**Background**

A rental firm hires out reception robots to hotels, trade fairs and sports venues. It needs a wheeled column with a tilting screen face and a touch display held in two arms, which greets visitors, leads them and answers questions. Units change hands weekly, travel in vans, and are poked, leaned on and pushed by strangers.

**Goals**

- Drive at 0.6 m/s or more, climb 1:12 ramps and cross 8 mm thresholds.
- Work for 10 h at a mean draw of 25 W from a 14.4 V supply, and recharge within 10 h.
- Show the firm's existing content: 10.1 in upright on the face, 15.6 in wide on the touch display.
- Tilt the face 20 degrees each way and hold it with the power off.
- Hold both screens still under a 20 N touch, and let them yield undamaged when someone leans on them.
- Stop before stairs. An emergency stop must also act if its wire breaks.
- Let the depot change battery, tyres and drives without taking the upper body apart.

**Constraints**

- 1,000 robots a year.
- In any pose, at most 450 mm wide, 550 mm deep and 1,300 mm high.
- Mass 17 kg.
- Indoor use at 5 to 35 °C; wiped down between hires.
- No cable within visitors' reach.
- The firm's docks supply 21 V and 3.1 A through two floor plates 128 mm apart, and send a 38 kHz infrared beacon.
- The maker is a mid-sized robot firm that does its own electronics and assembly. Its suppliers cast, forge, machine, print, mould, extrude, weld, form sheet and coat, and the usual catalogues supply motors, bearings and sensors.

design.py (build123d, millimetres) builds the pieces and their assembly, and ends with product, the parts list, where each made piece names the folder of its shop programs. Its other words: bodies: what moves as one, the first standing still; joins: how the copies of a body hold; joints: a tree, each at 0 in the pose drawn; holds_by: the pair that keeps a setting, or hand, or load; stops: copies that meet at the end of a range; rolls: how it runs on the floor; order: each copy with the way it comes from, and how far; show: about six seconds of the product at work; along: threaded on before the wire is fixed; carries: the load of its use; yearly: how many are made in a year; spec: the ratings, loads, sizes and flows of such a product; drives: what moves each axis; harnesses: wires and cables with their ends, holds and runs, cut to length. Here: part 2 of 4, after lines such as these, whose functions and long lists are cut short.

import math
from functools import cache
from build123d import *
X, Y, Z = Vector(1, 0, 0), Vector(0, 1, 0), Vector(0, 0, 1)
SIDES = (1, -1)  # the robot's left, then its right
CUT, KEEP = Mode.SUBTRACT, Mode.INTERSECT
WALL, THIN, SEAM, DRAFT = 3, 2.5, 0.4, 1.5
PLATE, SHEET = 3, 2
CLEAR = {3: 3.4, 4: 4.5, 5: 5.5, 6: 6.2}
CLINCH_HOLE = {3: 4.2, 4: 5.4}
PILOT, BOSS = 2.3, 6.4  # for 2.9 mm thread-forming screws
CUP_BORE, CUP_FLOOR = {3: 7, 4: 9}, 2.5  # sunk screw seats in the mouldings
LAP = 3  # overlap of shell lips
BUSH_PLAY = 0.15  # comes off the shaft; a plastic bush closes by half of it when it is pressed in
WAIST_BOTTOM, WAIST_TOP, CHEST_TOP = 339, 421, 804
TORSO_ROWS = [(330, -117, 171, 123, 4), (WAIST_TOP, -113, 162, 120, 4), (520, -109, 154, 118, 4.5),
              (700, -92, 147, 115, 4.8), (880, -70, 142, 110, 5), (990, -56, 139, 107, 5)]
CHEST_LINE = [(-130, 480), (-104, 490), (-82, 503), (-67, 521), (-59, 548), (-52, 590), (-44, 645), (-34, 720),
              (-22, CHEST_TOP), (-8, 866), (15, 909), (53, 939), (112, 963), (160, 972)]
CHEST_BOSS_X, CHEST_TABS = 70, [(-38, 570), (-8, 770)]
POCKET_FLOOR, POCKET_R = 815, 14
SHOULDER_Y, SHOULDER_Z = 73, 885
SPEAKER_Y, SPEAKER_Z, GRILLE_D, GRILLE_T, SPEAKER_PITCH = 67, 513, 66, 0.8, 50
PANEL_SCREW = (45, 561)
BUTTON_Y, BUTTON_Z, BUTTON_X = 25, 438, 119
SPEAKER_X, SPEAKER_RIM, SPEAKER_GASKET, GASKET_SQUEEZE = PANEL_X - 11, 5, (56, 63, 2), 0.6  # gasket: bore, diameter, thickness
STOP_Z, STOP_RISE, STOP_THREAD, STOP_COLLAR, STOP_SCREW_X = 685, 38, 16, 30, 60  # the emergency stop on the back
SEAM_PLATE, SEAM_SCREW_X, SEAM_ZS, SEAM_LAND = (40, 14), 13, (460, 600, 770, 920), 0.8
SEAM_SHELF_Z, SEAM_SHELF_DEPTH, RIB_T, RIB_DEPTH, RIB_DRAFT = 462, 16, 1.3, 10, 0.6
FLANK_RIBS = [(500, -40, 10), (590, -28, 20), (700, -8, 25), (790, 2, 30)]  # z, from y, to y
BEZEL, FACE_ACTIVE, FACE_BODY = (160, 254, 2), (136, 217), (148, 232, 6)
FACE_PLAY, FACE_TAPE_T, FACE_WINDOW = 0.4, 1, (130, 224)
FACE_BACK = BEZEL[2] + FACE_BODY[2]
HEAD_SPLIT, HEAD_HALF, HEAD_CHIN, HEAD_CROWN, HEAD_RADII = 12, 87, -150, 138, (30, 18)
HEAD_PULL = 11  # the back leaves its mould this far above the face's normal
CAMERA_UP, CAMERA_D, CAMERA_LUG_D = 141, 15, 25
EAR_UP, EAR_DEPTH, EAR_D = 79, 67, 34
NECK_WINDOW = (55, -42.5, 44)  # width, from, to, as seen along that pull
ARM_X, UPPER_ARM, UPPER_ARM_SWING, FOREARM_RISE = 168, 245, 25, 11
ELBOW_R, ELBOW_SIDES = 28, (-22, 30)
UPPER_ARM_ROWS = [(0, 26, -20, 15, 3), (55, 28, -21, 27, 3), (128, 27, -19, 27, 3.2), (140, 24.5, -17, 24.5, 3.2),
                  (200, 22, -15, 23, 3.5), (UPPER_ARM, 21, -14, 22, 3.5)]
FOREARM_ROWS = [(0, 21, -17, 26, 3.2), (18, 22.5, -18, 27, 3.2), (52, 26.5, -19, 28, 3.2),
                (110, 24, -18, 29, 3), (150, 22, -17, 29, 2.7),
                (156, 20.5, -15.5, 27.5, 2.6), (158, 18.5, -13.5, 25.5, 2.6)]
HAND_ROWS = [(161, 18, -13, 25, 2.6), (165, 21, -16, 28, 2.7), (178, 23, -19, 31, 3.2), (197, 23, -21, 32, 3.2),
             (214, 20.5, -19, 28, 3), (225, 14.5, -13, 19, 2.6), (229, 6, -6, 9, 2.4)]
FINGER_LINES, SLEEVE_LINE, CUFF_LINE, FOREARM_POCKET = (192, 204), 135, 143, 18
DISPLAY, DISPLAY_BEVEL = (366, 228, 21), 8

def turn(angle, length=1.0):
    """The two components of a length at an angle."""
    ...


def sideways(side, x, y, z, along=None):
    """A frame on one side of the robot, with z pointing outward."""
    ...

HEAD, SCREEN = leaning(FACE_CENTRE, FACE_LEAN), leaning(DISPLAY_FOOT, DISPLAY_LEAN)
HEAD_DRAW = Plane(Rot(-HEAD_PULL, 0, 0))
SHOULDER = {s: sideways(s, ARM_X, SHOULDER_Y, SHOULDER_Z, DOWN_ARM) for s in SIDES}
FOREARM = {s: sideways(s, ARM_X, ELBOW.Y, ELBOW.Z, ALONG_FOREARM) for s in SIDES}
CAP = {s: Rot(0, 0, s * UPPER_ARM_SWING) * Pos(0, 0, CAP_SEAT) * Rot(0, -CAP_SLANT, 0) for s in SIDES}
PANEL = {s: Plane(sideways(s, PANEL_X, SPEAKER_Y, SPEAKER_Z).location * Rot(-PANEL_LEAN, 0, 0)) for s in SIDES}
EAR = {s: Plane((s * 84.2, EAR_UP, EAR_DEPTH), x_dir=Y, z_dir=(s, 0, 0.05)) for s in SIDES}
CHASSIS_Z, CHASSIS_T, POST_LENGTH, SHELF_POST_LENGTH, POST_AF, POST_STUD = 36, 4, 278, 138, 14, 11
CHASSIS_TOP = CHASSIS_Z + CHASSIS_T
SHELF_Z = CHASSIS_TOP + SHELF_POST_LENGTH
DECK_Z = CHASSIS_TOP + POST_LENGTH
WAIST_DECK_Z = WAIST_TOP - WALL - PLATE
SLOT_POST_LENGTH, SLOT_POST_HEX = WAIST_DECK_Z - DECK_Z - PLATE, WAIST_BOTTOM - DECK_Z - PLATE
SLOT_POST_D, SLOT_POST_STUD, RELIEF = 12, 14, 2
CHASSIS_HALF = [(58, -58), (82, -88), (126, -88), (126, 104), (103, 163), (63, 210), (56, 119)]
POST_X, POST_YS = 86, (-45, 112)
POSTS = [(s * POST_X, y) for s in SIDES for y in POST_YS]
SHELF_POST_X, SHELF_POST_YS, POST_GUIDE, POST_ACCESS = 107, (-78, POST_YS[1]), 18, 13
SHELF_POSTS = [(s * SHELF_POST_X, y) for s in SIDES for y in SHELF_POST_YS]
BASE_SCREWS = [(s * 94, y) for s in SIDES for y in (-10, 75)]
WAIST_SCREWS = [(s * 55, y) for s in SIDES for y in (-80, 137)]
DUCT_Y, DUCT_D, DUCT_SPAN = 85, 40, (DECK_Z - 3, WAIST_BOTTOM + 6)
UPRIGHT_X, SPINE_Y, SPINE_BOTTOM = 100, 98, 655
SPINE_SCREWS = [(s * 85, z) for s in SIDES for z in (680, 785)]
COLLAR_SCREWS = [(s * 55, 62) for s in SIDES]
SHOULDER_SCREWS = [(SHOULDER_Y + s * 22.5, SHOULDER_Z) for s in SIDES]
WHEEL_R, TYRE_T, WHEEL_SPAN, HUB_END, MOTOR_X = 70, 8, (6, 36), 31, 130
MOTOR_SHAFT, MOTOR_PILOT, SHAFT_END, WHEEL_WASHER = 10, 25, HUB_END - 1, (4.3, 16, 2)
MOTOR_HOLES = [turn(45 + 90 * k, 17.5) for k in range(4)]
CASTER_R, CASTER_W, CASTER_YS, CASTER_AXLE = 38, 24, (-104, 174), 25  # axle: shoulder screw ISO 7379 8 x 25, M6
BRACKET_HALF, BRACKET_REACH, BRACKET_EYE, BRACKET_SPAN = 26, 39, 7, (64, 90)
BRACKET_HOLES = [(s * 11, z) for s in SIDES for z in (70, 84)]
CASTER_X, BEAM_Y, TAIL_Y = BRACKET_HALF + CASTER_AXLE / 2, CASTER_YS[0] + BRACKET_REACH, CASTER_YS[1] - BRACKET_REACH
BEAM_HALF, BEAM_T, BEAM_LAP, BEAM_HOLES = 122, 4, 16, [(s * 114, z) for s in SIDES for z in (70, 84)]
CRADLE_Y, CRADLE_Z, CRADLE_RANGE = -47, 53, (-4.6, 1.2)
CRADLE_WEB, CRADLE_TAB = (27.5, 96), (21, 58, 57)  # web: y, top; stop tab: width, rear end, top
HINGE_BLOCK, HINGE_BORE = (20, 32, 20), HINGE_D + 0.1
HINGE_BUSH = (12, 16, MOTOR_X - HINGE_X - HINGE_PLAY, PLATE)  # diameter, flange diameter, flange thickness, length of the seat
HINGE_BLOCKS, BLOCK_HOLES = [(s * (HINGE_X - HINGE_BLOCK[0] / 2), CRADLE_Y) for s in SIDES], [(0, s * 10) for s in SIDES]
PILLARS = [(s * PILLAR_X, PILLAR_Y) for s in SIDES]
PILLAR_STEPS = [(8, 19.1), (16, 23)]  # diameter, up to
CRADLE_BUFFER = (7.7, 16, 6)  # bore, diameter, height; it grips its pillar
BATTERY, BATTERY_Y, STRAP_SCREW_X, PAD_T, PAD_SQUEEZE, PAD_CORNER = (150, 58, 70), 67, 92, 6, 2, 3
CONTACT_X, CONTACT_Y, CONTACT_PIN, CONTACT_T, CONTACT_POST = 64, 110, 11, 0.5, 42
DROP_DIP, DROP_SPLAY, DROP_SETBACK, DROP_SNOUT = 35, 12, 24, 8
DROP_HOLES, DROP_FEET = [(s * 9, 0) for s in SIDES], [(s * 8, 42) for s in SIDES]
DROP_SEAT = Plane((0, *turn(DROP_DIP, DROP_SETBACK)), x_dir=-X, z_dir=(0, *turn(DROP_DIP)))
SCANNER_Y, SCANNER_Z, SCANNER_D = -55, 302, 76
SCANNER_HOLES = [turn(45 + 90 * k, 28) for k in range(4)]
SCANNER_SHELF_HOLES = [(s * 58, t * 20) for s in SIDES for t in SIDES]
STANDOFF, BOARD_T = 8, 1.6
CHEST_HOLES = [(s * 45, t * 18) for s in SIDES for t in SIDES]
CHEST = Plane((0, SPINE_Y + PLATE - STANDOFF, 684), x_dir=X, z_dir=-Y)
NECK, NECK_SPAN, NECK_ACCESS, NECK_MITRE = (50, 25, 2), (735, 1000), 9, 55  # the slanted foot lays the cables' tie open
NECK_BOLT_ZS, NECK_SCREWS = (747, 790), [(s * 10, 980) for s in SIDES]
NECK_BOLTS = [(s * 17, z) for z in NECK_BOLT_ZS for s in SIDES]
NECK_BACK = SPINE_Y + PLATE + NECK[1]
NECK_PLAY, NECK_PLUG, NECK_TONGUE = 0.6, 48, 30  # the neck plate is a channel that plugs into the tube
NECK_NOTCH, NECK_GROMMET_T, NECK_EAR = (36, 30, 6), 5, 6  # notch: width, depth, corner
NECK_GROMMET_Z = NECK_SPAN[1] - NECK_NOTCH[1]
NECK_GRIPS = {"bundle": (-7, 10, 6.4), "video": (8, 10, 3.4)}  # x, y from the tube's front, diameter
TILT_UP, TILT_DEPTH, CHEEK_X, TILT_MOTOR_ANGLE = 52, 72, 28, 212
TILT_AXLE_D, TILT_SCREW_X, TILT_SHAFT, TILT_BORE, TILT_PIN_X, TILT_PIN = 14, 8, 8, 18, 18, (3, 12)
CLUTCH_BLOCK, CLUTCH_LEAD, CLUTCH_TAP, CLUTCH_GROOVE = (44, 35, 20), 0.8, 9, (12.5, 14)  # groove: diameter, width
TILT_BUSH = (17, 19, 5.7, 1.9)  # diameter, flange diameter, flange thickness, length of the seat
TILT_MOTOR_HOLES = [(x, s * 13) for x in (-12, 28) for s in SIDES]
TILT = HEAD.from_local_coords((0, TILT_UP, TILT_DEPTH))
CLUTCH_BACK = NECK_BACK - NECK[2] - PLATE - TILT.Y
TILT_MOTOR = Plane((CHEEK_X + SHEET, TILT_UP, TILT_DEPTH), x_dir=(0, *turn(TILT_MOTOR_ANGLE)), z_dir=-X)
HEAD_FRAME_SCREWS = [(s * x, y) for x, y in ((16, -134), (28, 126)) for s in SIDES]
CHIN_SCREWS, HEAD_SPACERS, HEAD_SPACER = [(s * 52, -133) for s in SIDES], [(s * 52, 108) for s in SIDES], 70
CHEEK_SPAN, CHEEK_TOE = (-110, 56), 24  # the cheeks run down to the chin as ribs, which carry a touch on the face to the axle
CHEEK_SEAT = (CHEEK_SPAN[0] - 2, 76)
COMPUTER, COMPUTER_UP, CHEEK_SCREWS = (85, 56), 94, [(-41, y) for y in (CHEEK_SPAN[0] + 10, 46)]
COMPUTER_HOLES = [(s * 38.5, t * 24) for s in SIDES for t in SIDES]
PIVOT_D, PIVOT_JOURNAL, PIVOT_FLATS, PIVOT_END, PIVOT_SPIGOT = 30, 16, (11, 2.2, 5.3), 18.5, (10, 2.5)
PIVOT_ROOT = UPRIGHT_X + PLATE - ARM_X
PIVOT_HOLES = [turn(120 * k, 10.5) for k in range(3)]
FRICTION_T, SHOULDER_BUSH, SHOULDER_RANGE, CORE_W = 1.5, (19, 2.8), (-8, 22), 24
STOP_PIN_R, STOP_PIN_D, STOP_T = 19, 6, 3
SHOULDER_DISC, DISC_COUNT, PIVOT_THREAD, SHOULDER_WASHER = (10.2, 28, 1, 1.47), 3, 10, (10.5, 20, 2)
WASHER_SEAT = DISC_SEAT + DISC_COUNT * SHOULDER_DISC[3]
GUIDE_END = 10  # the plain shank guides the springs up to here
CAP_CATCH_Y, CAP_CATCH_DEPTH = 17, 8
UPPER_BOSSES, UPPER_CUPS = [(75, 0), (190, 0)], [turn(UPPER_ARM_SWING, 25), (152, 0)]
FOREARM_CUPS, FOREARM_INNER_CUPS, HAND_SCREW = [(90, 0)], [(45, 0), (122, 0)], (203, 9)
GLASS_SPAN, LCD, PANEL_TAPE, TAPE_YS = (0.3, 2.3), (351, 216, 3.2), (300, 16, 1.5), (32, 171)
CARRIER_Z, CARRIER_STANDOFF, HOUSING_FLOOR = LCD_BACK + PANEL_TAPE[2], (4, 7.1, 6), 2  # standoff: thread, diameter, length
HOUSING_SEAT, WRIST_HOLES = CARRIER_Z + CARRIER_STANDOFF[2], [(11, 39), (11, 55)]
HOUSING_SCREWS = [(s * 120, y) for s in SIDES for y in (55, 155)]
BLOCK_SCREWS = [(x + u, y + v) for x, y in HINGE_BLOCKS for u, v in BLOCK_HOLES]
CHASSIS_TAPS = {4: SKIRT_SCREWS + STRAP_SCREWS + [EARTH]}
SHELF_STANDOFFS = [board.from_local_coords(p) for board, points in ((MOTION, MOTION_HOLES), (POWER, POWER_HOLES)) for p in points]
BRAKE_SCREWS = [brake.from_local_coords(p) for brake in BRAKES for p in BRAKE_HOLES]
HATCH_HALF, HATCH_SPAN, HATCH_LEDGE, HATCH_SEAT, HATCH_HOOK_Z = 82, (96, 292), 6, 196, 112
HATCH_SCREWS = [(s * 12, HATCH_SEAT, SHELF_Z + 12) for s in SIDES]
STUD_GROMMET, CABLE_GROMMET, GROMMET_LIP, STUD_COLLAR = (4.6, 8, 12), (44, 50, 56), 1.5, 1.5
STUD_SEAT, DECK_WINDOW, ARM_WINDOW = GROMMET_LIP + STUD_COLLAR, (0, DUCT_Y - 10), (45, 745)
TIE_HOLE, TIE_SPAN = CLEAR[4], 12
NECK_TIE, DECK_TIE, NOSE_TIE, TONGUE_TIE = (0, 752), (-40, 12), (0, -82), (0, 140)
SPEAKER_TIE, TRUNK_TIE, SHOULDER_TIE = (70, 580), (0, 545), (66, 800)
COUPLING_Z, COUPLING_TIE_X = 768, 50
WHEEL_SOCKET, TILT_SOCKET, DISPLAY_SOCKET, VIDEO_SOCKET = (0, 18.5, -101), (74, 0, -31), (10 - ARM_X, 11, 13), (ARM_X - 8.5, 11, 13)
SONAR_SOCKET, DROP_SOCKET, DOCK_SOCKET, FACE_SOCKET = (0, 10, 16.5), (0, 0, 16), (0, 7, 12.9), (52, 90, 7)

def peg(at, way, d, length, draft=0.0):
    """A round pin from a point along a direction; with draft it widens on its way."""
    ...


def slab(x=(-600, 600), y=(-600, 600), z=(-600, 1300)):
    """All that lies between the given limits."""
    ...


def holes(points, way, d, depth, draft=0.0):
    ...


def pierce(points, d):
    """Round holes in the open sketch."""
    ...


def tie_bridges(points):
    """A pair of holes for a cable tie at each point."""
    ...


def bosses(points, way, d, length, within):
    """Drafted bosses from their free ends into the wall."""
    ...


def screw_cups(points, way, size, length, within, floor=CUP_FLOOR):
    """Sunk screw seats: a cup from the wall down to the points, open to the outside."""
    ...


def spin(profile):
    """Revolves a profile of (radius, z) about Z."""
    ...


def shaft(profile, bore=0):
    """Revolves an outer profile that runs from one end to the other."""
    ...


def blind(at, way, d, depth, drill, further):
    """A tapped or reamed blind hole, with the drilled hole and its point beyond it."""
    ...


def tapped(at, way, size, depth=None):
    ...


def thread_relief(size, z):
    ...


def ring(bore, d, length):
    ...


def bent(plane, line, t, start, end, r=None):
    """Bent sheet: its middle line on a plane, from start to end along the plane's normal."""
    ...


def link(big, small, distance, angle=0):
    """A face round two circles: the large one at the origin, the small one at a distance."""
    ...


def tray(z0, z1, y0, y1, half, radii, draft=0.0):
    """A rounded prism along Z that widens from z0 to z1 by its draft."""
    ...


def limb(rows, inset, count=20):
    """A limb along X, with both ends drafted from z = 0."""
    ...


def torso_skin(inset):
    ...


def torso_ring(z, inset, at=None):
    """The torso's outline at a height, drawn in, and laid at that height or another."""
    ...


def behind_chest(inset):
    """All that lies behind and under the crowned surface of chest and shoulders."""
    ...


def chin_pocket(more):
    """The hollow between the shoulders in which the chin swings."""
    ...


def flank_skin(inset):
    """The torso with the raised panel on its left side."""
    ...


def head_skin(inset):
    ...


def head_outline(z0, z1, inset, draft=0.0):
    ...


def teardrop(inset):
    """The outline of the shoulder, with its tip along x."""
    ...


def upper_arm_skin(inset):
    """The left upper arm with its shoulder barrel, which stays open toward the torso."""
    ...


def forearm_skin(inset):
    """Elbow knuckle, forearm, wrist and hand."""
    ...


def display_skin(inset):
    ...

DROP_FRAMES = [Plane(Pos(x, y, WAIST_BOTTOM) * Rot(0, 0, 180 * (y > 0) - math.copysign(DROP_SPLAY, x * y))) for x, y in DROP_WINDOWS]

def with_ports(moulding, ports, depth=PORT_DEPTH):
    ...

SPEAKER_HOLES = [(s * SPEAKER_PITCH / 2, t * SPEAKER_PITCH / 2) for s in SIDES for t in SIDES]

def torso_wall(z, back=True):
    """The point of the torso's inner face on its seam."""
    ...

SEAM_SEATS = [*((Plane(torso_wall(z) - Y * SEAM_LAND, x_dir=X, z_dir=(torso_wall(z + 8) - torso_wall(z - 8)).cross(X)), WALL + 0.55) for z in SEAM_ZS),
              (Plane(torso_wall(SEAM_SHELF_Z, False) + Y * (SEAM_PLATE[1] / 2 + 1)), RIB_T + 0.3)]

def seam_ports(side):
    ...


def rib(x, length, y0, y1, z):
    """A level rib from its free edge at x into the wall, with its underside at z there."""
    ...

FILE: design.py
@cache
def torso_half():
    """The left half of the torso, before its seam is cut."""
    frame_x = UPRIGHT_X + PLATE
    with BuildPart() as half:
        add(flank_skin(0) & slab(x=(-LAP, 200), z=(WAIST_TOP + SEAM, 1000)))
        add(flank_skin(WALL), mode=CUT)
        add(behind_chest(WALL + SEAM), mode=KEEP)
        add(chin_pocket(WALL + SEAM), mode=CUT)
        start = LAP + 1
        for (seat, _), z in zip(SEAM_SEATS, SEAM_ZS):
            y, half_plate = torso_wall(z).Y, SEAM_PLATE[1] / 2 + 0.8
            add([rib(start, 100, y - RIB_DEPTH, y + WALL, z + up) for up in (half_plate, -half_plate - RIB_T)])
            add(seat * slab((start, 40), (-half_plate - 0.5, half_plate + 0.5), (0, WALL)) & torso_skin(2.2))
        y = torso_wall(SEAM_SHELF_Z, False).Y
        add(rib(start, 100, y - WALL, y + SEAM_SHELF_DEPTH, SEAM_SHELF_Z + 0.15))
        add([rib(frame_x + SEAM, 20, y0, y1, z) for z, y0, y1 in FLANK_RIBS])
        # Shoulder: two screw pillars, the pivot's hole and the cable's, all under the arm's barrel
        pillars = [Vector(frame_x, y, z) for y, z in SHOULDER_SCREWS]
        bosses(pillars, X, 7.5, 30, flank_skin(1))
        holes(pillars, X, CLEAR[3] + 0.4, 20, -0.5)
        holes([p + X * 15.5 for p in pillars], X, CUP_BORE[3], 3)
        add(Solid.extrude(sideways(1, 110, SHOULDER_Y, SHOULDER_Z) * link(PIVOT_D / 2 + 1, 8, 23, -90), X * 20), mode=CUT)
        screw_cups([(frame_x, *PANEL_SCREW)], X, 3, 40, flank_skin(1))
        # Speaker
        seats = [(SPEAKER_X, SPEAKER_Y + y, SPEAKER_Z + z) for y, z in SPEAKER_HOLES]
        bosses(seats, X, BOSS, 20, flank_skin(1))
        bore, d, thick = SPEAKER_GASKET  # its land lies square to the bosses
        bosses([(SPEAKER_X + SPEAKER_RIM + thick - GASKET_SQUEEZE, SPEAKER_Y, SPEAKER_Z)], X, d + 3, 10, flank_skin(1.5))
        holes(seats, X, PILOT, 8.2)
        holes([PANEL[1].from_local_coords((0, 0, -GRILLE_T))], PANEL[1].z_dir, GRILLE_D + 0.6, 3, 3)
        holes([(SPEAKER_X, SPEAKER_Y, SPEAKER_Z)], X, bore, 20, 1)
        # Half of the opening round the emergency stop
        notch = Pos(-10, 0) * link(STOP_COLLAR / 2 + 1.5, STOP_COLLAR / 2 + 1, 10)
        add(Solid.extrude(Plane((0, NECK_BACK, STOP_Z), x_dir=X, z_dir=Y) * notch, Y * 40), mode=CUT)
    return half.part


def torso_left_moulding():
    with BuildPart() as half:
        add(torso_half())
        add(slab(x=(-10, SEAM / 2)) - torso_skin(WALL / 2 + 0.15), mode=CUT)
    return half.part


def torso_right_moulding():
    with BuildPart() as half:
        add(torso_half() & slab(x=(SEAM / 2, 200)))
        add(torso_skin(WALL / 2 - 0.15) & slab(x=(-10, LAP + SEAM)), mode=CUT)
        # Power button
        add(peg((BUTTON_X - 3, BUTTON_Y, BUTTON_Z), X, 23, 1.5, 1))
        holes([(BUTTON_X, BUTTON_Y, BUTTON_Z)], X, 22, 3, 3)
        holes([(BUTTON_X - 4, BUTTON_Y, BUTTON_Z)], X, 12.2, 6)
        mirror(about=Plane.YZ, mode=Mode.REPLACE)
    return half.part


def make_torso_left():
    return with_ports(torso_left_moulding(), seam_ports(1), 2 * WALL)


def make_torso_right():
    return with_ports(torso_right_moulding(), seam_ports(-1), 2 * WALL)


def make_seam_plate():
    with BuildPart() as plate:
        with BuildSketch():
            RectangleRounded(*SEAM_PLATE, 2)
            pierce([(s * SEAM_SCREW_X, 0) for s in SIDES], 3)
        extrude(amount=SHEET)
    return plate.part


def make_chest_panel():
    with BuildPart() as panel:
        add(torso_skin(0) & slab(z=(CHEST_LINE[0][1], CHEST_TOP - SEAM)))
        add(behind_chest(0), mode=KEEP)
        add(behind_chest(WALL), mode=CUT)
        seats = [Vector(s * CHEST_BOSS_X, y - STUD_SEAT, z) for s in SIDES for y, z in CHEST_TABS]
        bosses(seats, -Y, BOSS, 40, behind_chest(1))
        add([peg(p, -Y, PILOT + 0.1, 40, -0.5) & behind_chest(WALL + 0.5) for p in seats], mode=CUT)
    return panel.part


def neck_opening():
    return tray(880, 990, SPINE_Y + PLATE - 12, NECK_BACK + 0.3, NECK[0] / 2 + 0.3, (1, 1), 0.6)


def make_collar():
    with BuildPart() as collar:
        add(torso_skin(0) & slab(z=(CHEST_TOP, 1000)))
        add(behind_chest(0), mode=KEEP)
        add(behind_chest(WALL) - chin_pocket(WALL), mode=CUT)
        add(chin_pocket(0), mode=CUT)
        add(neck_opening(), mode=CUT)
        holes([(x, y, POCKET_FLOOR) for x, y in COLLAR_SCREWS], -Z, CLEAR[4] + 0.5, 5)
    return collar.part


def grille(d, hole, pitch, rings):
    with BuildPart() as disc:
        with BuildSketch():
            Circle(d / 2)
            pierce([(0, 0)] + [turn(60 * k / ring, ring * pitch) for ring in range(1, rings + 1) for k in range(6 * ring)], hole)
        extrude(amount=GRILLE_T)
    return disc.part


def make_speaker_grille():
    return grille(GRILLE_D, 2.2, 4.5, 6)


def make_ear_grille():
    return grille(EAR_D, 1.8, 4.2, 3)


def slot_liner(outline, post_d, screws, screw_d, windows=()):
    with BuildPart() as liner:
        with BuildSketch():
            add(Face(outline))
            pierce([(0, SCANNER_Y)], SCANNER_D + 4)
            pierce([(0, DUCT_Y)], DUCT_D + 0.3)
            pierce(POSTS, post_d)
            pierce(screws, screw_d)
            for window in windows:
                with Locations(window.offset(-WAIST_BOTTOM).location):
                    RectangleRounded(12, 26, 2, mode=CUT)
        extrude(amount=SHEET, dir=Z)
    return liner.part


def make_slot_floor():
    return slot_liner(torso_ring(TORSO_ROWS[0][0], 0.5, 0), POST_AF + 3, BASE_SCREWS, CLEAR[4] + 0.5)


def make_slot_ceiling():
    screws = [frame.from_local_coords((x, y, -WAIST_BOTTOM)) for frame in DROP_FRAMES for x, y in DROP_FEET]
    return slot_liner(torso_ring(WAIST_BOTTOM, WALL / 2 + 0.3, 0), SLOT_POST_D + 0.6, screws, CLEAR[3], DROP_FRAMES)


# ---------------------------------------------------------------- head


def face_pocket(more=0.0, mouth=1.0):
    """The room of the face panel and its tape, grown all round."""
    half, high = (size / 2 + FACE_PLAY + more for size in FACE_BODY[:2])
    return tray(FACE_BACK + FACE_TAPE_T + more, mouth, -high, high, half, (0.8 + more, 0.8 + more), 1)


def make_head_front():
    (width, height, recess), ledge = BEZEL, 4
    with BuildPart() as front:
        add(head_outline(HEAD_SPLIT - SEAM, 0, 0, -DRAFT))
        fillet(front.faces().sort_by(Axis.Z)[0].edges(), 3)
        add(peg((0, CAMERA_UP, HEAD_SPLIT - SEAM), -Z, CAMERA_LUG_D, HEAD_SPLIT + 0.6, -2))
        add(head_outline(HEAD_SPLIT - SEAM, HEAD_SPLIT + 2, 1.4) & slab(y=(-110, 110)))
        add(head_outline(HEAD_SPLIT + 3, ledge, THIN - 0.1, -DRAFT), mode=CUT)
        add(tray(ledge + 1, THIN, HEAD_CHIN + 4, -height / 2 - 3, 62, (7, 7), -DRAFT), mode=CUT)
        add(tray(recess, -2, -height / 2 - 0.3, height / 2 + 0.3, width / 2 + 0.3, (6.3, 6.3), 1), mode=CUT)
        add(face_pocket(SHEET, ledge - 1))
        add(face_pocket(), mode=CUT)
        add(tray(FACE_BACK, HEAD_SPLIT, -FACE_WINDOW[1] / 2, FACE_WINDOW[1] / 2, FACE_WINDOW[0] / 2, (PAD_CORNER, PAD_CORNER), 3), mode=CUT)
        holes([(0, CAMERA_UP, 2)], Z, CAMERA_LUG_D - 2 * THIN - 0.6, 12, DRAFT)
        holes([(0, CAMERA_UP, -2)], Z, CAMERA_D + 0.2, 5)
        seats = [(x, y, HEAD_SPLIT) for x, y in HEAD_FRAME_SCREWS + CHIN_SCREWS]
        bosses(seats, -Z, BOSS, 12, slab(z=(recess + 0.2, 20)))
        holes(seats, -Z, PILOT, 8.3)
    return front.part


def neck_window():
    width, low, high = NECK_WINDOW
    return HEAD_DRAW * tray(38, 135, low, high, width / 2, (3, 3), 1)


def ear_port(side, reach=3):
    """The microphone's opening, with the seat of its grille."""
    hole = peg(EAR[side].origin - X * side * 5, X * side, EAR_D - 6, 5 + reach, 1)
    return hole + (peg(EAR[side].origin - X * side * 3, X * side, EAR_D + 0.6, 3 + reach, 1) & EAR[side] * slab(z=(-GRILLE_T, 200)))


HEAD_CUPS = [(x, y, HEAD_SPLIT) for x, y in CHIN_SCREWS] + [(x, y, HEAD_SPLIT + SHEET + HEAD_SPACER) for x, y in HEAD_SPACERS]


def funnel(at, d, length=30):
    """A cone on a level seat, open both to a screw along Z and to the slanted pull of the head's mould."""
    shift = length * math.tan(math.radians(HEAD_PULL)) / 2
    mouth = Wire.make_circle(d / 2 + shift + 0.5, Plane(Vector(at) + (0, shift, length)))
    return Solid.make_loft([Wire.make_circle(d / 2, Plane(at)), mouth], ruled=True)


def make_head_back():
    with BuildPart() as back:
        add(head_skin(0) & slab(z=(HEAD_SPLIT, 200)))
        add(head_skin(THIN), mode=CUT)
        add(head_outline(HEAD_SPLIT - 1, HEAD_SPLIT + 2 + SEAM, 1.2) & slab(y=(-112, 112)), mode=CUT)
        add([funnel(p, CUP_BORE[3] + 4) & head_skin(1) for p in HEAD_CUPS])
        add([funnel(Vector(p) + Z * CUP_FLOOR, CUP_BORE[3]) for p in HEAD_CUPS], mode=CUT)
        add([funnel(p, CLEAR[3]) for p in HEAD_CUPS], mode=CUT)
        add([neck_window(), *(ear_port(s) for s in SIDES)], mode=CUT)
    return back.part


def make_face_bezel():
    with BuildPart() as bezel:
        with BuildSketch():
            RectangleRounded(*BEZEL[:2], 6)
            RectangleRounded(FACE_ACTIVE[0] + 5, FACE_ACTIVE[1] + 5, 1, mode=CUT)
        extrude(amount=BEZEL[2])
    return bezel.part


def make_face_tape():
    with BuildPart() as tape:
        with BuildSketch():
            RectangleRounded(*FACE_BODY[:2], PAD_CORNER)
            RectangleRounded(*FACE_WINDOW, PAD_CORNER, mode=CUT)
        extrude(amount=FACE_TAPE_T)
    return tape.part


def cheek(side, foot, reach):
    """A cheek that stands up from the head's frame to the tilt axis."""
    x, (low, high) = side * (CHEEK_X + SHEET / 2), CHEEK_SPAN
    bent(Plane.XZ, [(reach, foot + SHEET / 2), (x, foot + SHEET / 2), (x, 100)], SHEET, -80, -low)
    with BuildSketch(Plane.YZ, mode=Mode.PRIVATE) as outline:
        Polygon((low, 0), (high, 0), (high, 36), (75, 58), (75, 80), (62, 95), (48, 95), (-14, 50), (low, CHEEK_TOE), align=None)
    extrude(outline.sketch, 60, both=True, mode=KEEP)
    holes([(-40, TILT_UP, TILT_DEPTH)], X, TILT_BUSH[0], 80)


def make_head_frame():
    with BuildPart() as frame:
        cheek(1, HEAD_SPLIT, 0)
        with BuildSketch(Plane.XY.offset(HEAD_SPLIT)):
            with Locations((0, -30)):
                RectangleRounded(2 * (CHEEK_X - SHEET), 220, 4)
            with Locations((0, 97)):
                RectangleRounded(120, 68, 6)
            with Locations((-30, sum(CHEEK_SEAT) / 2)):
                RectangleRounded(40, CHEEK_SEAT[1] - CHEEK_SEAT[0], 4)
            with Locations(FACE_SOCKET[:2]):
                RectangleRounded(44, 25, 3, mode=CUT)  # lays the latch of the panel's socket open
            pierce(HEAD_FRAME_SCREWS, CLEAR[3] + 0.4)
            pierce(HEAD_SPACERS + CHEEK_SCREWS + [(x, y + COMPUTER_UP) for x, y in COMPUTER_HOLES], CLINCH_HOLE[3])
        extrude(amount=SHEET)
        holes([TILT_MOTOR.from_local_coords(p) for p in TILT_MOTOR_HOLES], -X, CLEAR[3], SHEET)
    return frame.part


def make_tilt_cheek():
    with BuildPart() as bracket:
        cheek(-1, HEAD_SPLIT + SHEET, -48)
        holes([(x, y, HEAD_SPLIT) for x, y in CHEEK_SCREWS], Z, CLEAR[3] + 0.4, 2 * SHEET)
    return bracket.part


def make_neck_tube():
    """Stands on the middle of its front lower edge."""
    width, depth, wall = NECK
    with BuildPart() as tube:
        with BuildSketch():
            with Locations((0, depth / 2)):
                Rectangle(width, depth)
                Rectangle(width - 2 * wall, depth - 2 * wall, mode=CUT)
        extrude(amount=NECK_SPAN[1] - NECK_SPAN[0])
        split(bisect_by=Plane((0, 0, 0), z_dir=(0, *turn(90 + NECK_MITRE))))
        holes([(x, 0, z - NECK_SPAN[0]) for x, z in NECK_BOLTS], Y, CLEAR[4], wall + 1)
        holes([(x, depth, z - NECK_SPAN[0]) for x, z in NECK_BOLTS[2:]], -Y, NECK_ACCESS, wall + 1)
        holes([(x, depth, z - NECK_SPAN[0]) for x, z in NECK_SCREWS], -Y, CLEAR[4], wall + 1)
        holes([(x, 0, z - NECK_SPAN[0]) for x, z in tie_bridges([NECK_TIE])], Y, TIE_HOLE, wall + 1)
        with BuildSketch(Plane.XZ):
            with Locations((0, NECK_SPAN[1] - NECK_SPAN[0])):
                RectangleRounded(NECK_NOTCH[0], 2 * NECK_NOTCH[1], NECK_NOTCH[2])
        extrude(amount=-wall, mode=CUT)
    return tube.part


def make_neck_plate():
    """Built about the tilt axis. Its tapered flanges lead it into the tube, and their shoulders sit on the tube's end."""
    width, depth, wall = NECK
    side, back, seat = (width - NECK_PLAY - PLATE) / 2 - wall, CLUTCH_BACK + PLATE, NECK_SPAN[1] - TILT.Z
    front, foot, top = back - depth + 2 * wall + NECK_PLAY, seat - NECK_PLUG, seat + 12
    with BuildPart() as plate:
        bent(Plane.XY, [(-side, -10), (-side, back - PLATE / 2), (side, back - PLATE / 2), (side, -10)], PLATE, foot, top)
        with BuildSketch(Plane.YZ):
            Polygon((back + 1, foot), (back + 1, top), (front - 3, top), (front - 3, seat), (front, seat), (front, foot + 8), (front + 3, foot), align=None)
            with Locations((front, NECK_GROMMET_Z + NECK_GROMMET_T / 2 - TILT.Z)):
                Rectangle(2 * NECK_EAR, NECK_GROMMET_T, mode=CUT)  # for the grommet's ears
        extrude(amount=width, both=True, mode=KEEP)
        with BuildSketch(Plane.XZ.offset(-back)):
            half, crown = NECK_TONGUE / 2, CLUTCH_BLOCK[2] / 2
            Polygon((half, foot), (half, crown), (-half, crown), (-half, foot), (8 - half, foot - 8), (half - 8, foot - 8), align=None)
        extrude(amount=PLATE)
        holes([(x, CLUTCH_BACK, z - TILT.Z) for x, z in NECK_SCREWS], Y, 4, PLATE)
        holes([(s * TILT_SCREW_X, CLUTCH_BACK, 0) for s in SIDES], Y, CLEAR[4], PLATE)
    return plate.part


def make_neck_grommet():
    """Built about the tube's front. The cables snap in through slits, which the neck plate's web then closes."""
    width, depth, wall = NECK
    ear, front, back, tongue = (width - NECK_PLAY) / 2 - wall, wall + NECK_PLAY, depth - wall - PLATE, NECK_NOTCH[0] / 2 - NECK_NOTCH[2]
    half = [(tongue, -2), (tongue, front), (ear, front), (ear, front + NECK_EAR), (ear - PLATE, front + NECK_EAR), (ear - PLATE, back - PLATE),
            (ear - 2 * PLATE, back)]
    with BuildPart() as grommet:
        with BuildSketch():
            Polygon(*half, *[(-x, y) for x, y in half[::-1]], align=None)
            for x, y, d in NECK_GRIPS.values():
                with Locations((x, y)):
                    Circle(d / 2, mode=CUT)
                    Rectangle(NECK_GROMMET_T / 2, depth, align=(Align.CENTER, Align.MIN), mode=CUT)
        extrude(amount=NECK_GROMMET_T)
    return grommet.part


def make_clutch_block():
    """Built about the tilt axis."""
    with BuildPart() as block:
        with Locations((0, CLUTCH_BACK, 0)):
            Box(*CLUTCH_BLOCK, align=(Align.CENTER, Align.MAX, Align.CENTER))
        holes([(-CLUTCH_BLOCK[0] / 2, 0, 0)], X, TILT_AXLE_D, CLUTCH_BLOCK[0])
        chamfer(block.edges().filter_by(GeomType.CIRCLE).sort_by(Axis.X)[-1], CLUTCH_LEAD)
        for side in SIDES:
            tapped((side * TILT_SCREW_X, CLUTCH_BACK, 0), -Y, 4, CLUTCH_TAP)
        holes([(-TILT_PIN_X, 0, -CLUTCH_BLOCK[2] / 2)], Z, CLEAR[4], CLUTCH_BLOCK[2])  # for the pin and its punch
    return block.part


def make_tilt_axle():
    r, end = (TILT_AXLE_D - BUSH_PLAY) / 2, CHEEK_X + SHEET - 0.5
    with BuildPart() as axle:
        spin([(0, -end), (r - 0.5, -end), (r, 0.5 - end), (r, end - 0.5), (r - 0.5, end), (0, end)])
        blind((0, 0, end), -Z, TILT_SHAFT, TILT_BORE, TILT_SHAFT - 0.2, 1)
        d, width = CLUTCH_GROOVE
        add(Pos(0, 0, -width / 2) * ring(d, TILT_AXLE_D + 1, width), mode=CUT)
        holes([(0, -r, TILT_PIN_X)], Y, TILT_PIN[0], 2 * r)
    return axle.part


def make_tilt_bush():
    with BuildPart() as bush:
        shaft(bush_profile(*TILT_BUSH), TILT_AXLE_D)
    return bush.part


# ---------------------------------------------------------------- arms and display


def on_core(plane, point):
    """A point of the left forearm or of the display, in the plane of the arm's core."""
    local = SHOULDER[1].to_local_coords(plane.from_local_coords(point))
    return local.X, local.Y


def half_shell(skin, side):
    add(skin(0) & slab(z=sorted((side * SEAM / 2, side * 100))))
    add(skin(THIN), mode=CUT)


def display_notch():
    """The room that the display's corner takes in the left hand."""
    return FOREARM[1].location.inverse() * SCREEN.location * display_skin(-0.6)


def elbow_window():
    way = FOREARM[1].to_local_coords(SHOULDER[1].origin)
    return Plane((0, 0, 0), x_dir=(way.X, way.Y, 0)) * slab(x=(10, 36), y=(-CORE_W / 2 - 2, CORE_W / 2 + 2), z=(-12.5, 3))


def forearm_pocket(more, floor):
    """The oblong screw seat in the outside of the forearm, grown all round, from a height over the core."""
    r = CUP_BORE[3] / 2 + more
    return Pos(*FOREARM_CUPS[0]) * tray(PLATE / 2 + floor, 45, -r, r, FOREARM_POCKET / 2 + more, (r - 0.2, r - 0.2), 0.75)


def mirrored(piece, plane=Plane.XZ):
    with BuildPart() as other:
        add(piece)
        mirror(about=plane, mode=Mode.REPLACE)
    return other.part


@cache
def make_upper_arm_outer_left():
    with BuildPart() as cover:
        half_shell(upper_arm_skin, 1)
        holes([(UPPER_ARM, 0, -1)], Z, 2 * (ELBOW_R + SEAM), 50, 1)
        add(slab(x=(SLEEVE_LINE - 0.6, SLEEVE_LINE + 0.6), z=(12, 40)) - limb(UPPER_ARM_ROWS, 0.6, 30), mode=CUT)
        # Under the cap: a window for the spanner, between two ribs that the cap's legs catch
        upright = Rot(0, 0, UPPER_ARM_SWING)
        add(upright * tray(8, 26, -CAP_CATCH_Y - 1.7, CAP_CATCH_Y + 1.7, 7, (1, 1), 0.6) & CAP[1] * slab(z=(-CAP_CATCH_DEPTH, -1)))
        add(upright * tray(30, 6, 0.1 - CAP_CATCH_Y, CAP_CATCH_Y - 0.1, 13, (4, 4), 0.6), mode=CUT)
        screw_cups([(x, y, PLATE / 2) for x, y in UPPER_CUPS], Z, 3, 40, upper_arm_skin(1))
    return cover.part


@cache
def make_upper_arm_inner_left():
    with BuildPart() as cover:
        half_shell(upper_arm_skin, -1)
        holes([(UPPER_ARM, 0, 1)], -Z, 2 * (ELBOW_R + SEAM), 50, 1)
        seats = [(x, y, -PLATE / 2) for x, y in UPPER_BOSSES]
        bosses(seats, -Z, BOSS, 30, upper_arm_skin(1))
        add([peg(p, -Z, PILOT + 0.1, 30, -0.5) & upper_arm_skin(THIN + 0.5) for p in seats], mode=CUT)
    return cover.part


@cache
def make_forearm_outer_left():
    with BuildPart() as cover:
        half_shell(forearm_skin, 1)
        for x in FINGER_LINES:
            add(slab(x=(x - 0.6, x + 0.6), z=(24, 40)) - limb(HAND_ROWS, 0.6, 24), mode=CUT)
        add(slab(x=(CUFF_LINE - 0.6, CUFF_LINE + 0.6), z=(16, 40)) - limb(FOREARM_ROWS, 0.6, 40), mode=CUT)
        add(forearm_pocket(2, 0) & forearm_skin(1))
        add(forearm_pocket(0, CUP_FLOOR), mode=CUT)
        holes(FOREARM_CUPS, Z, CLEAR[3], PLATE + CUP_FLOOR)
        bosses([(*HAND_SCREW, 0)], Z, BOSS, 40, forearm_skin(1))
        holes([(*HAND_SCREW, 0)], Z, PILOT + 0.1, 25, -0.5)
        add([display_notch(), elbow_window()], mode=CUT)
    return cover.part


@cache
def make_forearm_inner_left():
    with BuildPart() as cover:
        half_shell(forearm_skin, -1)
        screw_cups([(x, y, -PLATE / 2) for x, y in FOREARM_INNER_CUPS] + [(*HAND_SCREW, 0)], -Z, 3, 40, forearm_skin(1))
        add([display_notch(), elbow_window()], mode=CUT)
    return cover.part


def make_upper_arm_outer_right():
    return mirrored(make_upper_arm_outer_left())


def make_upper_arm_inner_right():
    return mirrored(make_upper_arm_inner_left())


def make_forearm_outer_right():
    return mirrored(make_forearm_outer_left())


def make_forearm_inner_right():
    return mirrored(make_forearm_inner_left())


def make_shoulder_cap():
    with BuildPart() as cap:
        extrude(teardrop(0.5), THIN, dir=Z, taper=5)
        fillet(cap.faces().sort_by(Axis.Z)[-1].edges(), 1.8)
        y, z = CAP_CATCH_Y - 0.2, 0.2 - CAP_CATCH_DEPTH
        with BuildSketch(Plane.YZ):  # snap legs
            Polygon((y - 1.3, 0), (y - 1, z - 3.2), (y - 0.4, z - 3.2), (y + 0.75, z - 1.1), (y + 0.75, z - 0.75), (y, z), (y, 0), align=None)
            mirror(about=Plane.YZ)
        extrude(amount=3, both=True)
    return cap.part


def make_arm_core():
    elbow, wrist = Vector(UPPER_ARM, 0), Vector(*on_core(FOREARM[1], (165, 0, 0)))
    with BuildPart() as core:
        with BuildSketch():
            add(link(25, 7, 25, UPPER_ARM_SWING))
            for a, b in ((Vector(), elbow), (elbow, wrist)):
                SlotCenterPoint((a + b) / 2, b, CORE_W)
            with Locations(elbow):
                Circle(18)
            pierce([(0, 0)], SHOULDER_BUSH[0])
            pierce(UPPER_BOSSES, CLEAR[3])
            pierce(UPPER_CUPS + [on_core(FOREARM[1], p) for p in FOREARM_CUPS + FOREARM_INNER_CUPS], 3)
            pierce([(-STOP_PIN_R, 0)], STOP_PIN_D)
            pierce([on_core(SCREEN, (0, y, z)) for y, z in WRIST_HOLES], CLEAR[4])
        extrude(amount=PLATE / 2, both=True)
    return core.part


def pivot_profile():
    r, journal, face, neck = PIVOT_D / 2, (PIVOT_JOURNAL - BUSH_PLAY) / 2, -PLATE / 2 - FRICTION_T, PIVOT_FLATS[2]
    spigot, tail, stud = PIVOT_SPIGOT[0] / 2, PIVOT_ROOT - PIVOT_SPIGOT[1], PIVOT_THREAD / 2
    return [(spigot - 0.5, tail), (spigot, tail + 0.5), (spigot, PIVOT_ROOT), (r, PIVOT_ROOT), (r, face), (journal, face),
            (journal, neck - 0.3), (journal - 0.3, neck), (stud, neck), (stud, PIVOT_END - 1), (stud - 1, PIVOT_END)]


def make_shoulder_pivot():
    across, start, _ = PIVOT_FLATS
    with BuildPart() as pivot:
        shaft(pivot_profile())
        thread_relief(PIVOT_THREAD, GUIDE_END)
        add([slab(y=sorted((s * across / 2, s * 10)), z=(start, WASHER_SEAT)) for s in SIDES], mode=CUT)
        for x, y in PIVOT_HOLES:
            tapped((x, y, PIVOT_ROOT), Z, 4)
    return pivot.part


def shoulder_bush_profile():
    d, length = SHOULDER_BUSH
    r = d / 2 + 0.04
    return [(r, 0), (r, length - 0.3), (r - 0.3, length)]


def make_shoulder_bush():
    with BuildPart() as bush:
        shaft(shoulder_bush_profile(), PIVOT_JOURNAL)
    return bush.part


def make_stop_plate():
    with BuildPart() as plate:
        with BuildSketch() as outline:
            Circle(25)
            Polygon((15, 15), (-30, 15), (-30, -15), (15, -15), align=None, mode=KEEP)
            fillet(outline.vertices().group_by(Axis.X)[-1], 14)
            swing = [turn(180 + angle, STOP_PIN_R) for angle in (SHOULDER_RANGE[0], 0, SHOULDER_RANGE[1])]
            SlotArc(Edge.make_three_point_arc(*swing), STOP_PIN_D + 0.3, mode=CUT)
            with BuildSketch(mode=CUT):
                Circle(PIVOT_JOURNAL / 2 + 0.1)
                Rectangle(20, PIVOT_FLATS[0] + 0.2, mode=KEEP)
        extrude(amount=STOP_T)
    return plate.part


def wrist_slots():
    return [Pos(s * (ARM_X - 7.5), 0, 0) * tray(DISPLAY[2] + 2, 10, 3.4, 19.8, 7.5, (1, 1), 1) for s in SIDES]


def make_display_housing():
    with BuildPart() as housing:
        add(display_skin(0))
        add(display_skin(THIN), mode=CUT)
        screw_cups([(x, y, HOUSING_SEAT) for x, y in HOUSING_SCREWS], Z, 4, 20, display_skin(1), HOUSING_FLOOR)
        add(wrist_slots(), mode=CUT)
        add([Pos(12 * k, 190, 0) * tray(16, 23, -10, 10, 1.5, (1, 1), 1) for k in range(-7, 8)], mode=CUT)  # vents
    return housing.part


def make_display_carrier():
    side, web = ARM_X - PLATE / 2 - SHEET / 2, CARRIER_Z + SHEET / 2
    with BuildPart() as carrier:
        bent(Plane.XZ, [(-side, 70), (-side, web), (side, web), (side, 70)], SHEET, -190, 0)
        with BuildSketch(Plane.YZ):
            Polygon((4, 0), (180, 0), (180, 18), (19, 18), (19, 59), (16, 62), (7, 62), (4, 59), align=None)
        extrude(amount=200, both=True, mode=KEEP)
        with BuildSketch(Plane.XY.offset(CARRIER_Z)):
            with Locations((0, DISPLAY[1] / 2)):
                RectangleRounded(80, 90, 8)
            with Locations([(s * DISPLAY_SOCKET[0], 0) for s in SIDES]):
                RectangleRounded(7.4, 2 * DISPLAY_SOCKET[1] + 12, 1.5)
        extrude(amount=SHEET, mode=CUT)
        holes([(x, y, CARRIER_Z) for x, y in HOUSING_SCREWS], Z, CARRIER_STANDOFF[1], SHEET)
        holes([(-200, y, z) for y, z in WRIST_HOLES], X, CLEAR[4], 400)
    return carrier.part


def make_panel_tape():
    with BuildPart() as tape:
        with BuildSketch():
            RectangleRounded(*PANEL_TAPE[:2], PAD_CORNER)
        extrude(amount=PANEL_TAPE[2])
    return tape.part

# ---------------------------------------------------------------- frame


def make_chassis():
    with BuildPart() as chassis:
        with BuildSketch() as outline:
            Polygon(*CHASSIS_HALF, *[(-x, y) for x, y in CHASSIS_HALF[::-1]], align=None)
            fillet(outline.vertices(), 6)
            pierce(POSTS + SHELF_POSTS, CLEAR[5])
            pierce(PILLARS + BLOCK_SCREWS, CLEAR[4])
            pierce([(s * CONTACT_X, CONTACT_Y) for s in SIDES], 14)
            for size, points in CHASSIS_TAPS.items():
                pierce(points, size)
        extrude(amount=CHASSIS_T)
        tail, middle = TAIL_Y - CHASSIS_T / 2, CHASSIS_T / 2
        bent(Plane.YZ, [(100, middle), (tail, middle), (tail, BRACKET_SPAN[1] - CHASSIS_Z)], CHASSIS_T, -BRACKET_HALF, BRACKET_HALF)
        holes([(x, TAIL_Y, z - CHASSIS_Z) for x, z in BRACKET_HOLES], -Y, 4, CHASSIS_T)
    return chassis.part


def post_profile(hexagon, length, stud):
    """What is turned on a post's upper end."""
    shank = [(SLOT_POST_D / 2, hexagon), (SLOT_POST_D / 2, length)] if length > hexagon else []
    return [(POST_AF * 0.6, hexagon), *shank, (2.5, length), (2.5, length + stud - 0.6), (1.9, length + stud)]


def post(hexagon, length, stud):
    with BuildPart() as bar:
        shaft([(POST_AF * 0.6, 0), *post_profile(hexagon, length, stud)])
        thread_relief(5, length)
        with BuildSketch():
            RegularPolygon(POST_AF / 2, 6, major_radius=False)
        extrude(amount=length + stud, mode=KEEP)
        tapped((0, 0, 0), Z, 5)
    return bar.part


def make_frame_post():
    return post(POST_LENGTH, POST_LENGTH, POST_STUD)


def make_shelf_post():
    return post(SHELF_POST_LENGTH, SHELF_POST_LENGTH, POST_STUD)


def make_slot_post():
    return post(SLOT_POST_HEX, SLOT_POST_LENGTH, SLOT_POST_STUD)


def make_board_shelf():
    with BuildPart() as shelf:
        with BuildSketch():
            with Locations((0, sum(POST_YS) / 2)):
                RectangleRounded(2 * SHELF_POST_X + 18, POST_YS[1] - POST_YS[0] + 28, 11)
            with Locations((0, NOSE_TIE[1] + 12)):
                RectangleRounded(28, 40, 6)
            for x, y in SHELF_POSTS[::2]:
                SlotCenterPoint((x, y + 15), (x, y), 18)
            with Locations([(s * SHELF_POST_X, -5) for s in SIDES]):
                RectangleRounded(40, 50, 8, mode=CUT)  # for the wheel leads
            pierce(POSTS, POST_GUIDE)
            pierce(SHELF_POSTS, CLEAR[5])
            pierce(tie_bridges([NOSE_TIE, TONGUE_TIE]), TIE_HOLE)
            pierce([(p.X, p.Y) for p in SHELF_STANDOFFS + BRAKE_SCREWS], CLINCH_HOLE[3])
        extrude(amount=SHEET)
        tongue = HATCH_SEAT - SHEET / 2
        bent(Plane.YZ, [(POST_YS[1], SHEET / 2), (tongue, SHEET / 2), (tongue, 20)], SHEET, -20, 20)
        holes([(x, y, z - SHELF_Z) for x, y, z in HATCH_SCREWS], -Y, CLINCH_HOLE[3], SHEET)
    return shelf.part


def make_base_deck():
    with BuildPart() as deck:
        with BuildSketch():
            with Locations((0, 26)):
                RectangleRounded(224, 262, 55)
            pierce([(0, SCANNER_Y)], SCANNER_D + 4)
            pierce([(0, DUCT_Y)], DUCT_D + 1.5)
            pierce(POSTS, CLEAR[5])
            pierce(BASE_SCREWS, CLINCH_HOLE[4])
            pierce([(x, y + SCANNER_Y) for x, y in SCANNER_SHELF_HOLES], 3)
        extrude(amount=PLATE)
    return deck.part


def make_waist_deck():
    with BuildPart() as deck:
        with BuildSketch():
            with Locations((0, 25)):
                RectangleRounded(218, 250, 50)
            with Locations((0, -100)):
                RectangleRounded(60, 36, 6, mode=CUT)  # lets the waist's sonar pass
            pierce([DECK_WINDOW], CABLE_GROMMET[1])
            pierce(POSTS, CLEAR[5])
            pierce(WAIST_SCREWS, CLINCH_HOLE[4])
            pierce(tie_bridges([DECK_TIE]), TIE_HOLE)
        extrude(amount=PLATE)
    return deck.part


@cache
def make_upright_left():
    middle, foot, bend = UPRIGHT_X + PLATE / 2, WAIST_DECK_Z + 1.5 * PLATE, 2 * PLATE
    front, back, root, spine = POST_YS[0] - 9, POST_YS[1] + 9, foot + 1.5 * PLATE, SPINE_Y - bend
    edge = [(y + bend, z + s * 22) for y, z in reversed(CHEST_TABS) for s in SIDES]
    with BuildPart() as upright:
        with BuildSketch(Plane.YZ.offset(UPRIGHT_X)):
            Polygon((front, root), (back, root), (back, root + 12), (spine, root + 22), (spine, 820),
                    (SHOULDER_Y + 30, 845), (SHOULDER_Y + 30, SHOULDER_Z), (SHOULDER_Y - 30, SHOULDER_Z), *edge,
                    (front, 470), align=None)
            with Locations((SHOULDER_Y, SHOULDER_Z)):
                Circle(30)
            pierce([(47, 492), (35, 640)], 64)
            pierce([(BUTTON_Y, BUTTON_Z)], 13)
            pierce(tie_bridges([SPEAKER_TIE, TRUNK_TIE, SHOULDER_TIE]), TIE_HOLE)
            pierce([ARM_WINDOW], CABLE_GROMMET[1])
        extrude(amount=PLATE)
        bent(Plane.XZ, [(POST_X - 12, foot), (middle, foot), (middle, root + 2)], PLATE, -back, -front)
        bent(Plane.XY, [(76, SPINE_Y - PLATE / 2), (middle, SPINE_Y - PLATE / 2), (middle, spine - 2)], PLATE, 452, 800)
        for y, z in CHEST_TABS:
            bent(Plane.XY, [(CHEST_BOSS_X - 8, y + PLATE / 2), (middle, y + PLATE / 2), (middle, y + bend + 2)], PLATE, z - 12, z + 12)
            holes([(CHEST_BOSS_X, y, z)], Y, STUD_GROMMET[1], PLATE)
        holes([(POST_X, y, foot - 2) for y in POST_YS], Z, CLEAR[5], 4)
        holes([(x, SPINE_Y, z) for x, z in SPINE_SCREWS if x > 0], -Y, CLINCH_HOLE[4], PLATE)
        holes([(UPRIGHT_X, y, z) for y, z in SHOULDER_SCREWS + [PANEL_SCREW]], X, CLINCH_HOLE[3], PLATE)
        holes([(UPRIGHT_X, SHOULDER_Y, SHOULDER_Z)], X, PIVOT_SPIGOT[0] + 0.2, PLATE)
        holes([SHOULDER[1].from_local_coords((x, y, PIVOT_ROOT)) for x, y in PIVOT_HOLES], -X, CLEAR[4], PLATE)
    return upright.part


def make_upright_right():
    return mirrored(make_upright_left(), Plane.YZ)


def make_spine_plate():
    middle, top = SPINE_Y + PLATE / 2, POCKET_FLOOR - WALL - PLATE / 2
    with BuildPart() as plate:
        bent(Plane.YZ, [(middle, SPINE_BOTTOM), (middle, top), (50, top)], PLATE, -95, 95)
        with BuildSketch(Plane.XZ.offset(-SPINE_Y)):
            with Locations((0, NECK_SPAN[0] - 14)):
                RectangleRounded(50, 26, 8)
        extrude(amount=-PLATE, mode=CUT)
        holes([(x, SPINE_Y, z) for x, z in NECK_BOLTS + [(s * STOP_SCREW_X, STOP_Z) for s in SIDES]], Y, CLINCH_HOLE[4], PLATE)
        holes([(x, SPINE_Y, z) for x, z in SPINE_SCREWS], Y, CLEAR[4] + 0.7, PLATE)
        holes([(x, SPINE_Y, z) for x, z in tie_bridges([NECK_TIE])], Y, TIE_HOLE + 1, PLATE)
        holes([(x, SPINE_Y, z) for z, x in tie_bridges([(COUPLING_Z, s * COUPLING_TIE_X) for s in SIDES])], Y, TIE_HOLE, PLATE)
        holes([CHEST.from_local_coords(p) for p in CHEST_HOLES], Y, CLINCH_HOLE[3], STANDOFF)
        holes([(x, y, top - 2) for x, y in COLLAR_SCREWS], Z, CLINCH_HOLE[4], 4)
    return plate.part


def hat(half, rise, reach, width, splay=0):
    """A hat bracket of thin sheet along X, with its feet on z = 0."""
    low, high, foot = SHEET / 2, SHEET / 2 + rise, half + splay
    bent(Plane.XZ, [(-reach, low), (-foot, low), (-half, high), (half, high), (foot, low), (reach, low)], SHEET, -width / 2, width / 2)


def make_scanner_shelf():
    """Built feet down; it hangs under the deck."""
    rise = DECK_Z - SCANNER_Z
    with BuildPart() as shelf:
        hat(43, rise, 66, 60)
        holes(SCANNER_SHELF_HOLES, Z, CLEAR[3] + 0.4, SHEET)
        holes([(x, y, rise) for x, y in SCANNER_HOLES], Z, CLEAR[3], SHEET)
    return shelf.part


def make_stop_bracket():
    with BuildPart() as bracket:
        hat(20, STOP_RISE, STOP_SCREW_X + 8, 36, 28)
        holes([(s * STOP_SCREW_X, 0) for s in SIDES], Z, CLEAR[4] + 0.7, SHEET)
        holes([(0, 0, STOP_RISE)], Z, STOP_THREAD + 0.2, SHEET)
    return bracket.part


def make_sensor_bracket():
    """Built about the window of its drop sensor."""
    tab, foot = DROP_SEAT.offset(-SHEET / 2), 1.5 * SHEET
    top, corner = (tab.origin + tab.y_dir * reach for reach in (8, (foot - tab.origin.Z) / tab.y_dir.Z))
    with BuildPart() as bracket:
        bent(Plane.YZ, [(top.Y, top.Z), (corner.Y, foot), (DROP_FEET[0][1] + 6, foot)], SHEET, -14, 14)
        holes([DROP_SEAT.origin], -DROP_SEAT.z_dir, DROP_SNOUT + 0.4, SHEET)
        holes([DROP_SEAT.from_local_coords(p) for p in DROP_HOLES], -DROP_SEAT.z_dir, CLEAR[3], SHEET)
        holes(DROP_FEET, Z, 3, 2 * SHEET)
    return bracket.part


def make_speaker_gasket():
    return ring(*SPEAKER_GASKET)


def make_cable_duct():
    return ring(DUCT_D - 4, DUCT_D, DUCT_SPAN[1] - DUCT_SPAN[0])


def make_battery_tray():
    side = BATTERY[1] / 2 + 0.5 + SHEET / 2
    with BuildPart() as tray_:
        bent(Plane.YZ, [(-side, 16), (-side, SHEET / 2), (side, SHEET / 2), (side, 16)], SHEET, -60, 60)
        with BuildSketch():
            RectangleRounded(2 * STRAP_SCREW_X + 16, 2 * side - 3 * SHEET, 6)
            pierce([(s * STRAP_SCREW_X, 0) for s in SIDES], CLEAR[4])
        extrude(amount=SHEET)
    return tray_.part


def make_battery_strap():
    with BuildPart() as strap:
        hat(BATTERY[0] / 2 + SHEET / 2 + 0.4, BATTERY[2] + PAD_T - PAD_SQUEEZE, STRAP_SCREW_X + 8, 30)
        holes([(s * STRAP_SCREW_X, 0) for s in SIDES], Z, CLEAR[4] + 0.7, SHEET)
    return strap.part


def make_battery_pad():
    with BuildPart() as pad:
        with BuildSketch():
            RectangleRounded(130, 30, PAD_CORNER)
        extrude(amount=PAD_T)
    return pad.part


# ---------------------------------------------------------------- drives and casters


def make_drive_cradle():
    """A channel with a motor and a hinge on each cheek. The cheeks' noses turn in to carry the caster beam; two tabs behind meet the stops."""
    (web, top), (tab_width, tab_end, tab_top), cheek_x = CRADLE_WEB, CRADLE_TAB, MOTOR_X + PLATE / 2
    hinge, low, nose = Vector(CRADLE_Y, CRADLE_Z - WHEEL_R), tab_top + PLATE + 1, BEAM_Y + BEAM_T + PLATE / 2
    half = [(BEAM_HALF - BEAM_LAP, nose), (cheek_x, nose), (cheek_x, web)]
    with BuildPart() as cradle:
        bent(Plane.XY, [(-x, y) for x, y in half] + half[::-1], PLATE, 0, top)
        with BuildSketch(Plane.YZ):
            under, over = BRACKET_SPAN
            Polygon((BEAM_Y, under), (CRADLE_Y - 5, under), (CRADLE_Y - 5, CRADLE_Z), (0, low), (40, low), (40, top), (0, top), (CRADLE_Y, over),
                    (BEAM_Y, over), align=None)
        extrude(amount=150, both=True, mode=KEEP)
        with BuildSketch(*(Plane.YZ.offset(s * cheek_x) for s in SIDES)):
            with Locations((0, WHEEL_R)):
                add(link(23, 11, hinge.length, math.degrees(math.atan2(hinge.Y, hinge.X))))
        extrude(amount=PLATE / 2, both=True)
        holes([(x, BEAM_Y + BEAM_T, z) for x, z in BEAM_HOLES], Y, 4, PLATE)
        for x, y in PILLARS:
            bent(Plane.YZ, [(web, low + 2), (web, tab_top - PLATE / 2), (tab_end, tab_top - PLATE / 2)], PLATE, x - tab_width / 2, x + tab_width / 2)
            holes([(x, y, tab_top)], -Z, PILLAR_STEPS[0][0] + 2.5, PLATE)
        holes([(-150, 0, WHEEL_R)], X, MOTOR_PILOT + 0.2, 300)
        holes([(-150, y, WHEEL_R + z) for y, z in MOTOR_HOLES], X, CLEAR[4], 300)
        holes([(-150, CRADLE_Y, CRADLE_Z)], X, HINGE_BUSH[0], 300)
    return cradle.part


def make_hinge_block():
    with BuildPart() as block:
        Box(*HINGE_BLOCK, align=(Align.CENTER, Align.CENTER, Align.MIN))
        holes([(-HINGE_BLOCK[0] / 2, 0, CRADLE_Z - CHASSIS_TOP)], X, 6, HINGE_BLOCK[0])
        for point in BLOCK_HOLES:
            tapped(point, Z, 4)
    return block.part


def bush_profile(d, flange, thick, length):
    r = d / 2 + 0.04
    return [(flange / 2, -thick), (flange / 2, 0), (r, 0), (r, length - 0.3), (r - 0.3, length)]


def make_hinge_bush():
    with BuildPart() as bush:
        shaft(bush_profile(*HINGE_BUSH), HINGE_BORE)
    return bush.part


def make_caster_beam():
    low, high = BRACKET_SPAN
    with BuildPart() as beam:
        with BuildSketch():
            with Locations((0, (low + high) / 2)):
                RectangleRounded(2 * BEAM_HALF, high - low, 3)
            pierce(BEAM_HOLES, CLEAR[4] + 0.7)
            pierce(BRACKET_HOLES, 4)
        extrude(amount=BEAM_T)
    return beam.part


def make_caster_bracket():
    """Built over the floor under its axles, with its back toward +y."""
    (low, high), leg, back = BRACKET_SPAN, BRACKET_HALF - PLATE / 2, BRACKET_REACH - PLATE / 2
    root, (ahead, up) = BRACKET_REACH - 3 * PLATE, turn(-50, BRACKET_EYE)
    with BuildPart() as bracket:
        bent(Plane.XY, [(-leg, -20), (-leg, back), (leg, back), (leg, -20)], PLATE, 0, high)
        with BuildSketch(Plane.YZ):
            with Locations((0, CASTER_R)):
                Circle(BRACKET_EYE)
            Polygon((-BRACKET_EYE, CASTER_R), (ahead, CASTER_R + up), (root, low - 6), (root, low), (BRACKET_REACH, low),
                    (BRACKET_REACH, high), (root - 12, high), (-BRACKET_EYE, CASTER_R + 10), align=None)
        extrude(amount=BRACKET_HALF, both=True, mode=KEEP)
        holes([(x, BRACKET_REACH, z) for x, z in BRACKET_HOLES], -Y, CLEAR[4], PLATE)
        holes([(-BRACKET_HALF, 0, CASTER_R)], X, CLEAR[6], 2 * BRACKET_HALF)
    return bracket.part


def pillar_profile():
    (shank, stop), (head, top) = ((d / 2, z) for d, z in PILLAR_STEPS)
    return [(shank - 0.4, 0), (shank, 0.4), (shank, stop), (head, stop), (head, top)]


def make_guide_pillar():
    with BuildPart() as pillar:
        shaft(pillar_profile())
        tapped((0, 0, 0), Z, 4)
    return pillar.part


def make_cradle_buffer():
    return ring(*CRADLE_BUFFER)


def make_charge_contact():
    """A leaf that hangs free until the robot drives onto its dock's plate."""
    middle = -CONTACT_T / 2
    with BuildPart() as contact:
        bent(Plane.YZ, [(-8, middle), (18, middle), (52, -11.5), (62, -6)], CONTACT_T, -6, 6, r=2)
        holes([(0, 0), (0, CONTACT_PIN)], -Z, 3.2, CONTACT_T)
    return contact.part


# ---------------------------------------------------------------- bought parts


def socket(at, out, row, pins, pitch=2.0):
    """A JST header: the middle of its mouth, the way the plug comes out, and the way along its pins."""
    mouth, half, deep = Plane(at, x_dir=row, z_dir=out), (pins + 1) * pitch / 2, pitch * 1.2
    add(mouth * slab((-half - 0.5, half + 0.5), (-deep - 0.5, deep + 0.5), (-6, 0)))
    add(mouth * slab((-half, half), (-deep, deep), (-5, 0)), mode=CUT)


def usb_socket(at, out, row):
    """A USB-C receptacle, given like a JST header."""
    mouth = Plane(at, x_dir=row, z_dir=out)
    add(mouth * slab((-4.5, 4.5), (-1.65, 1.65), (-7.3, 0)))
    add(mouth * slab((-4.2, 4.2), (-1.3, 1.3), (-6.5, 0)), mode=CUT)
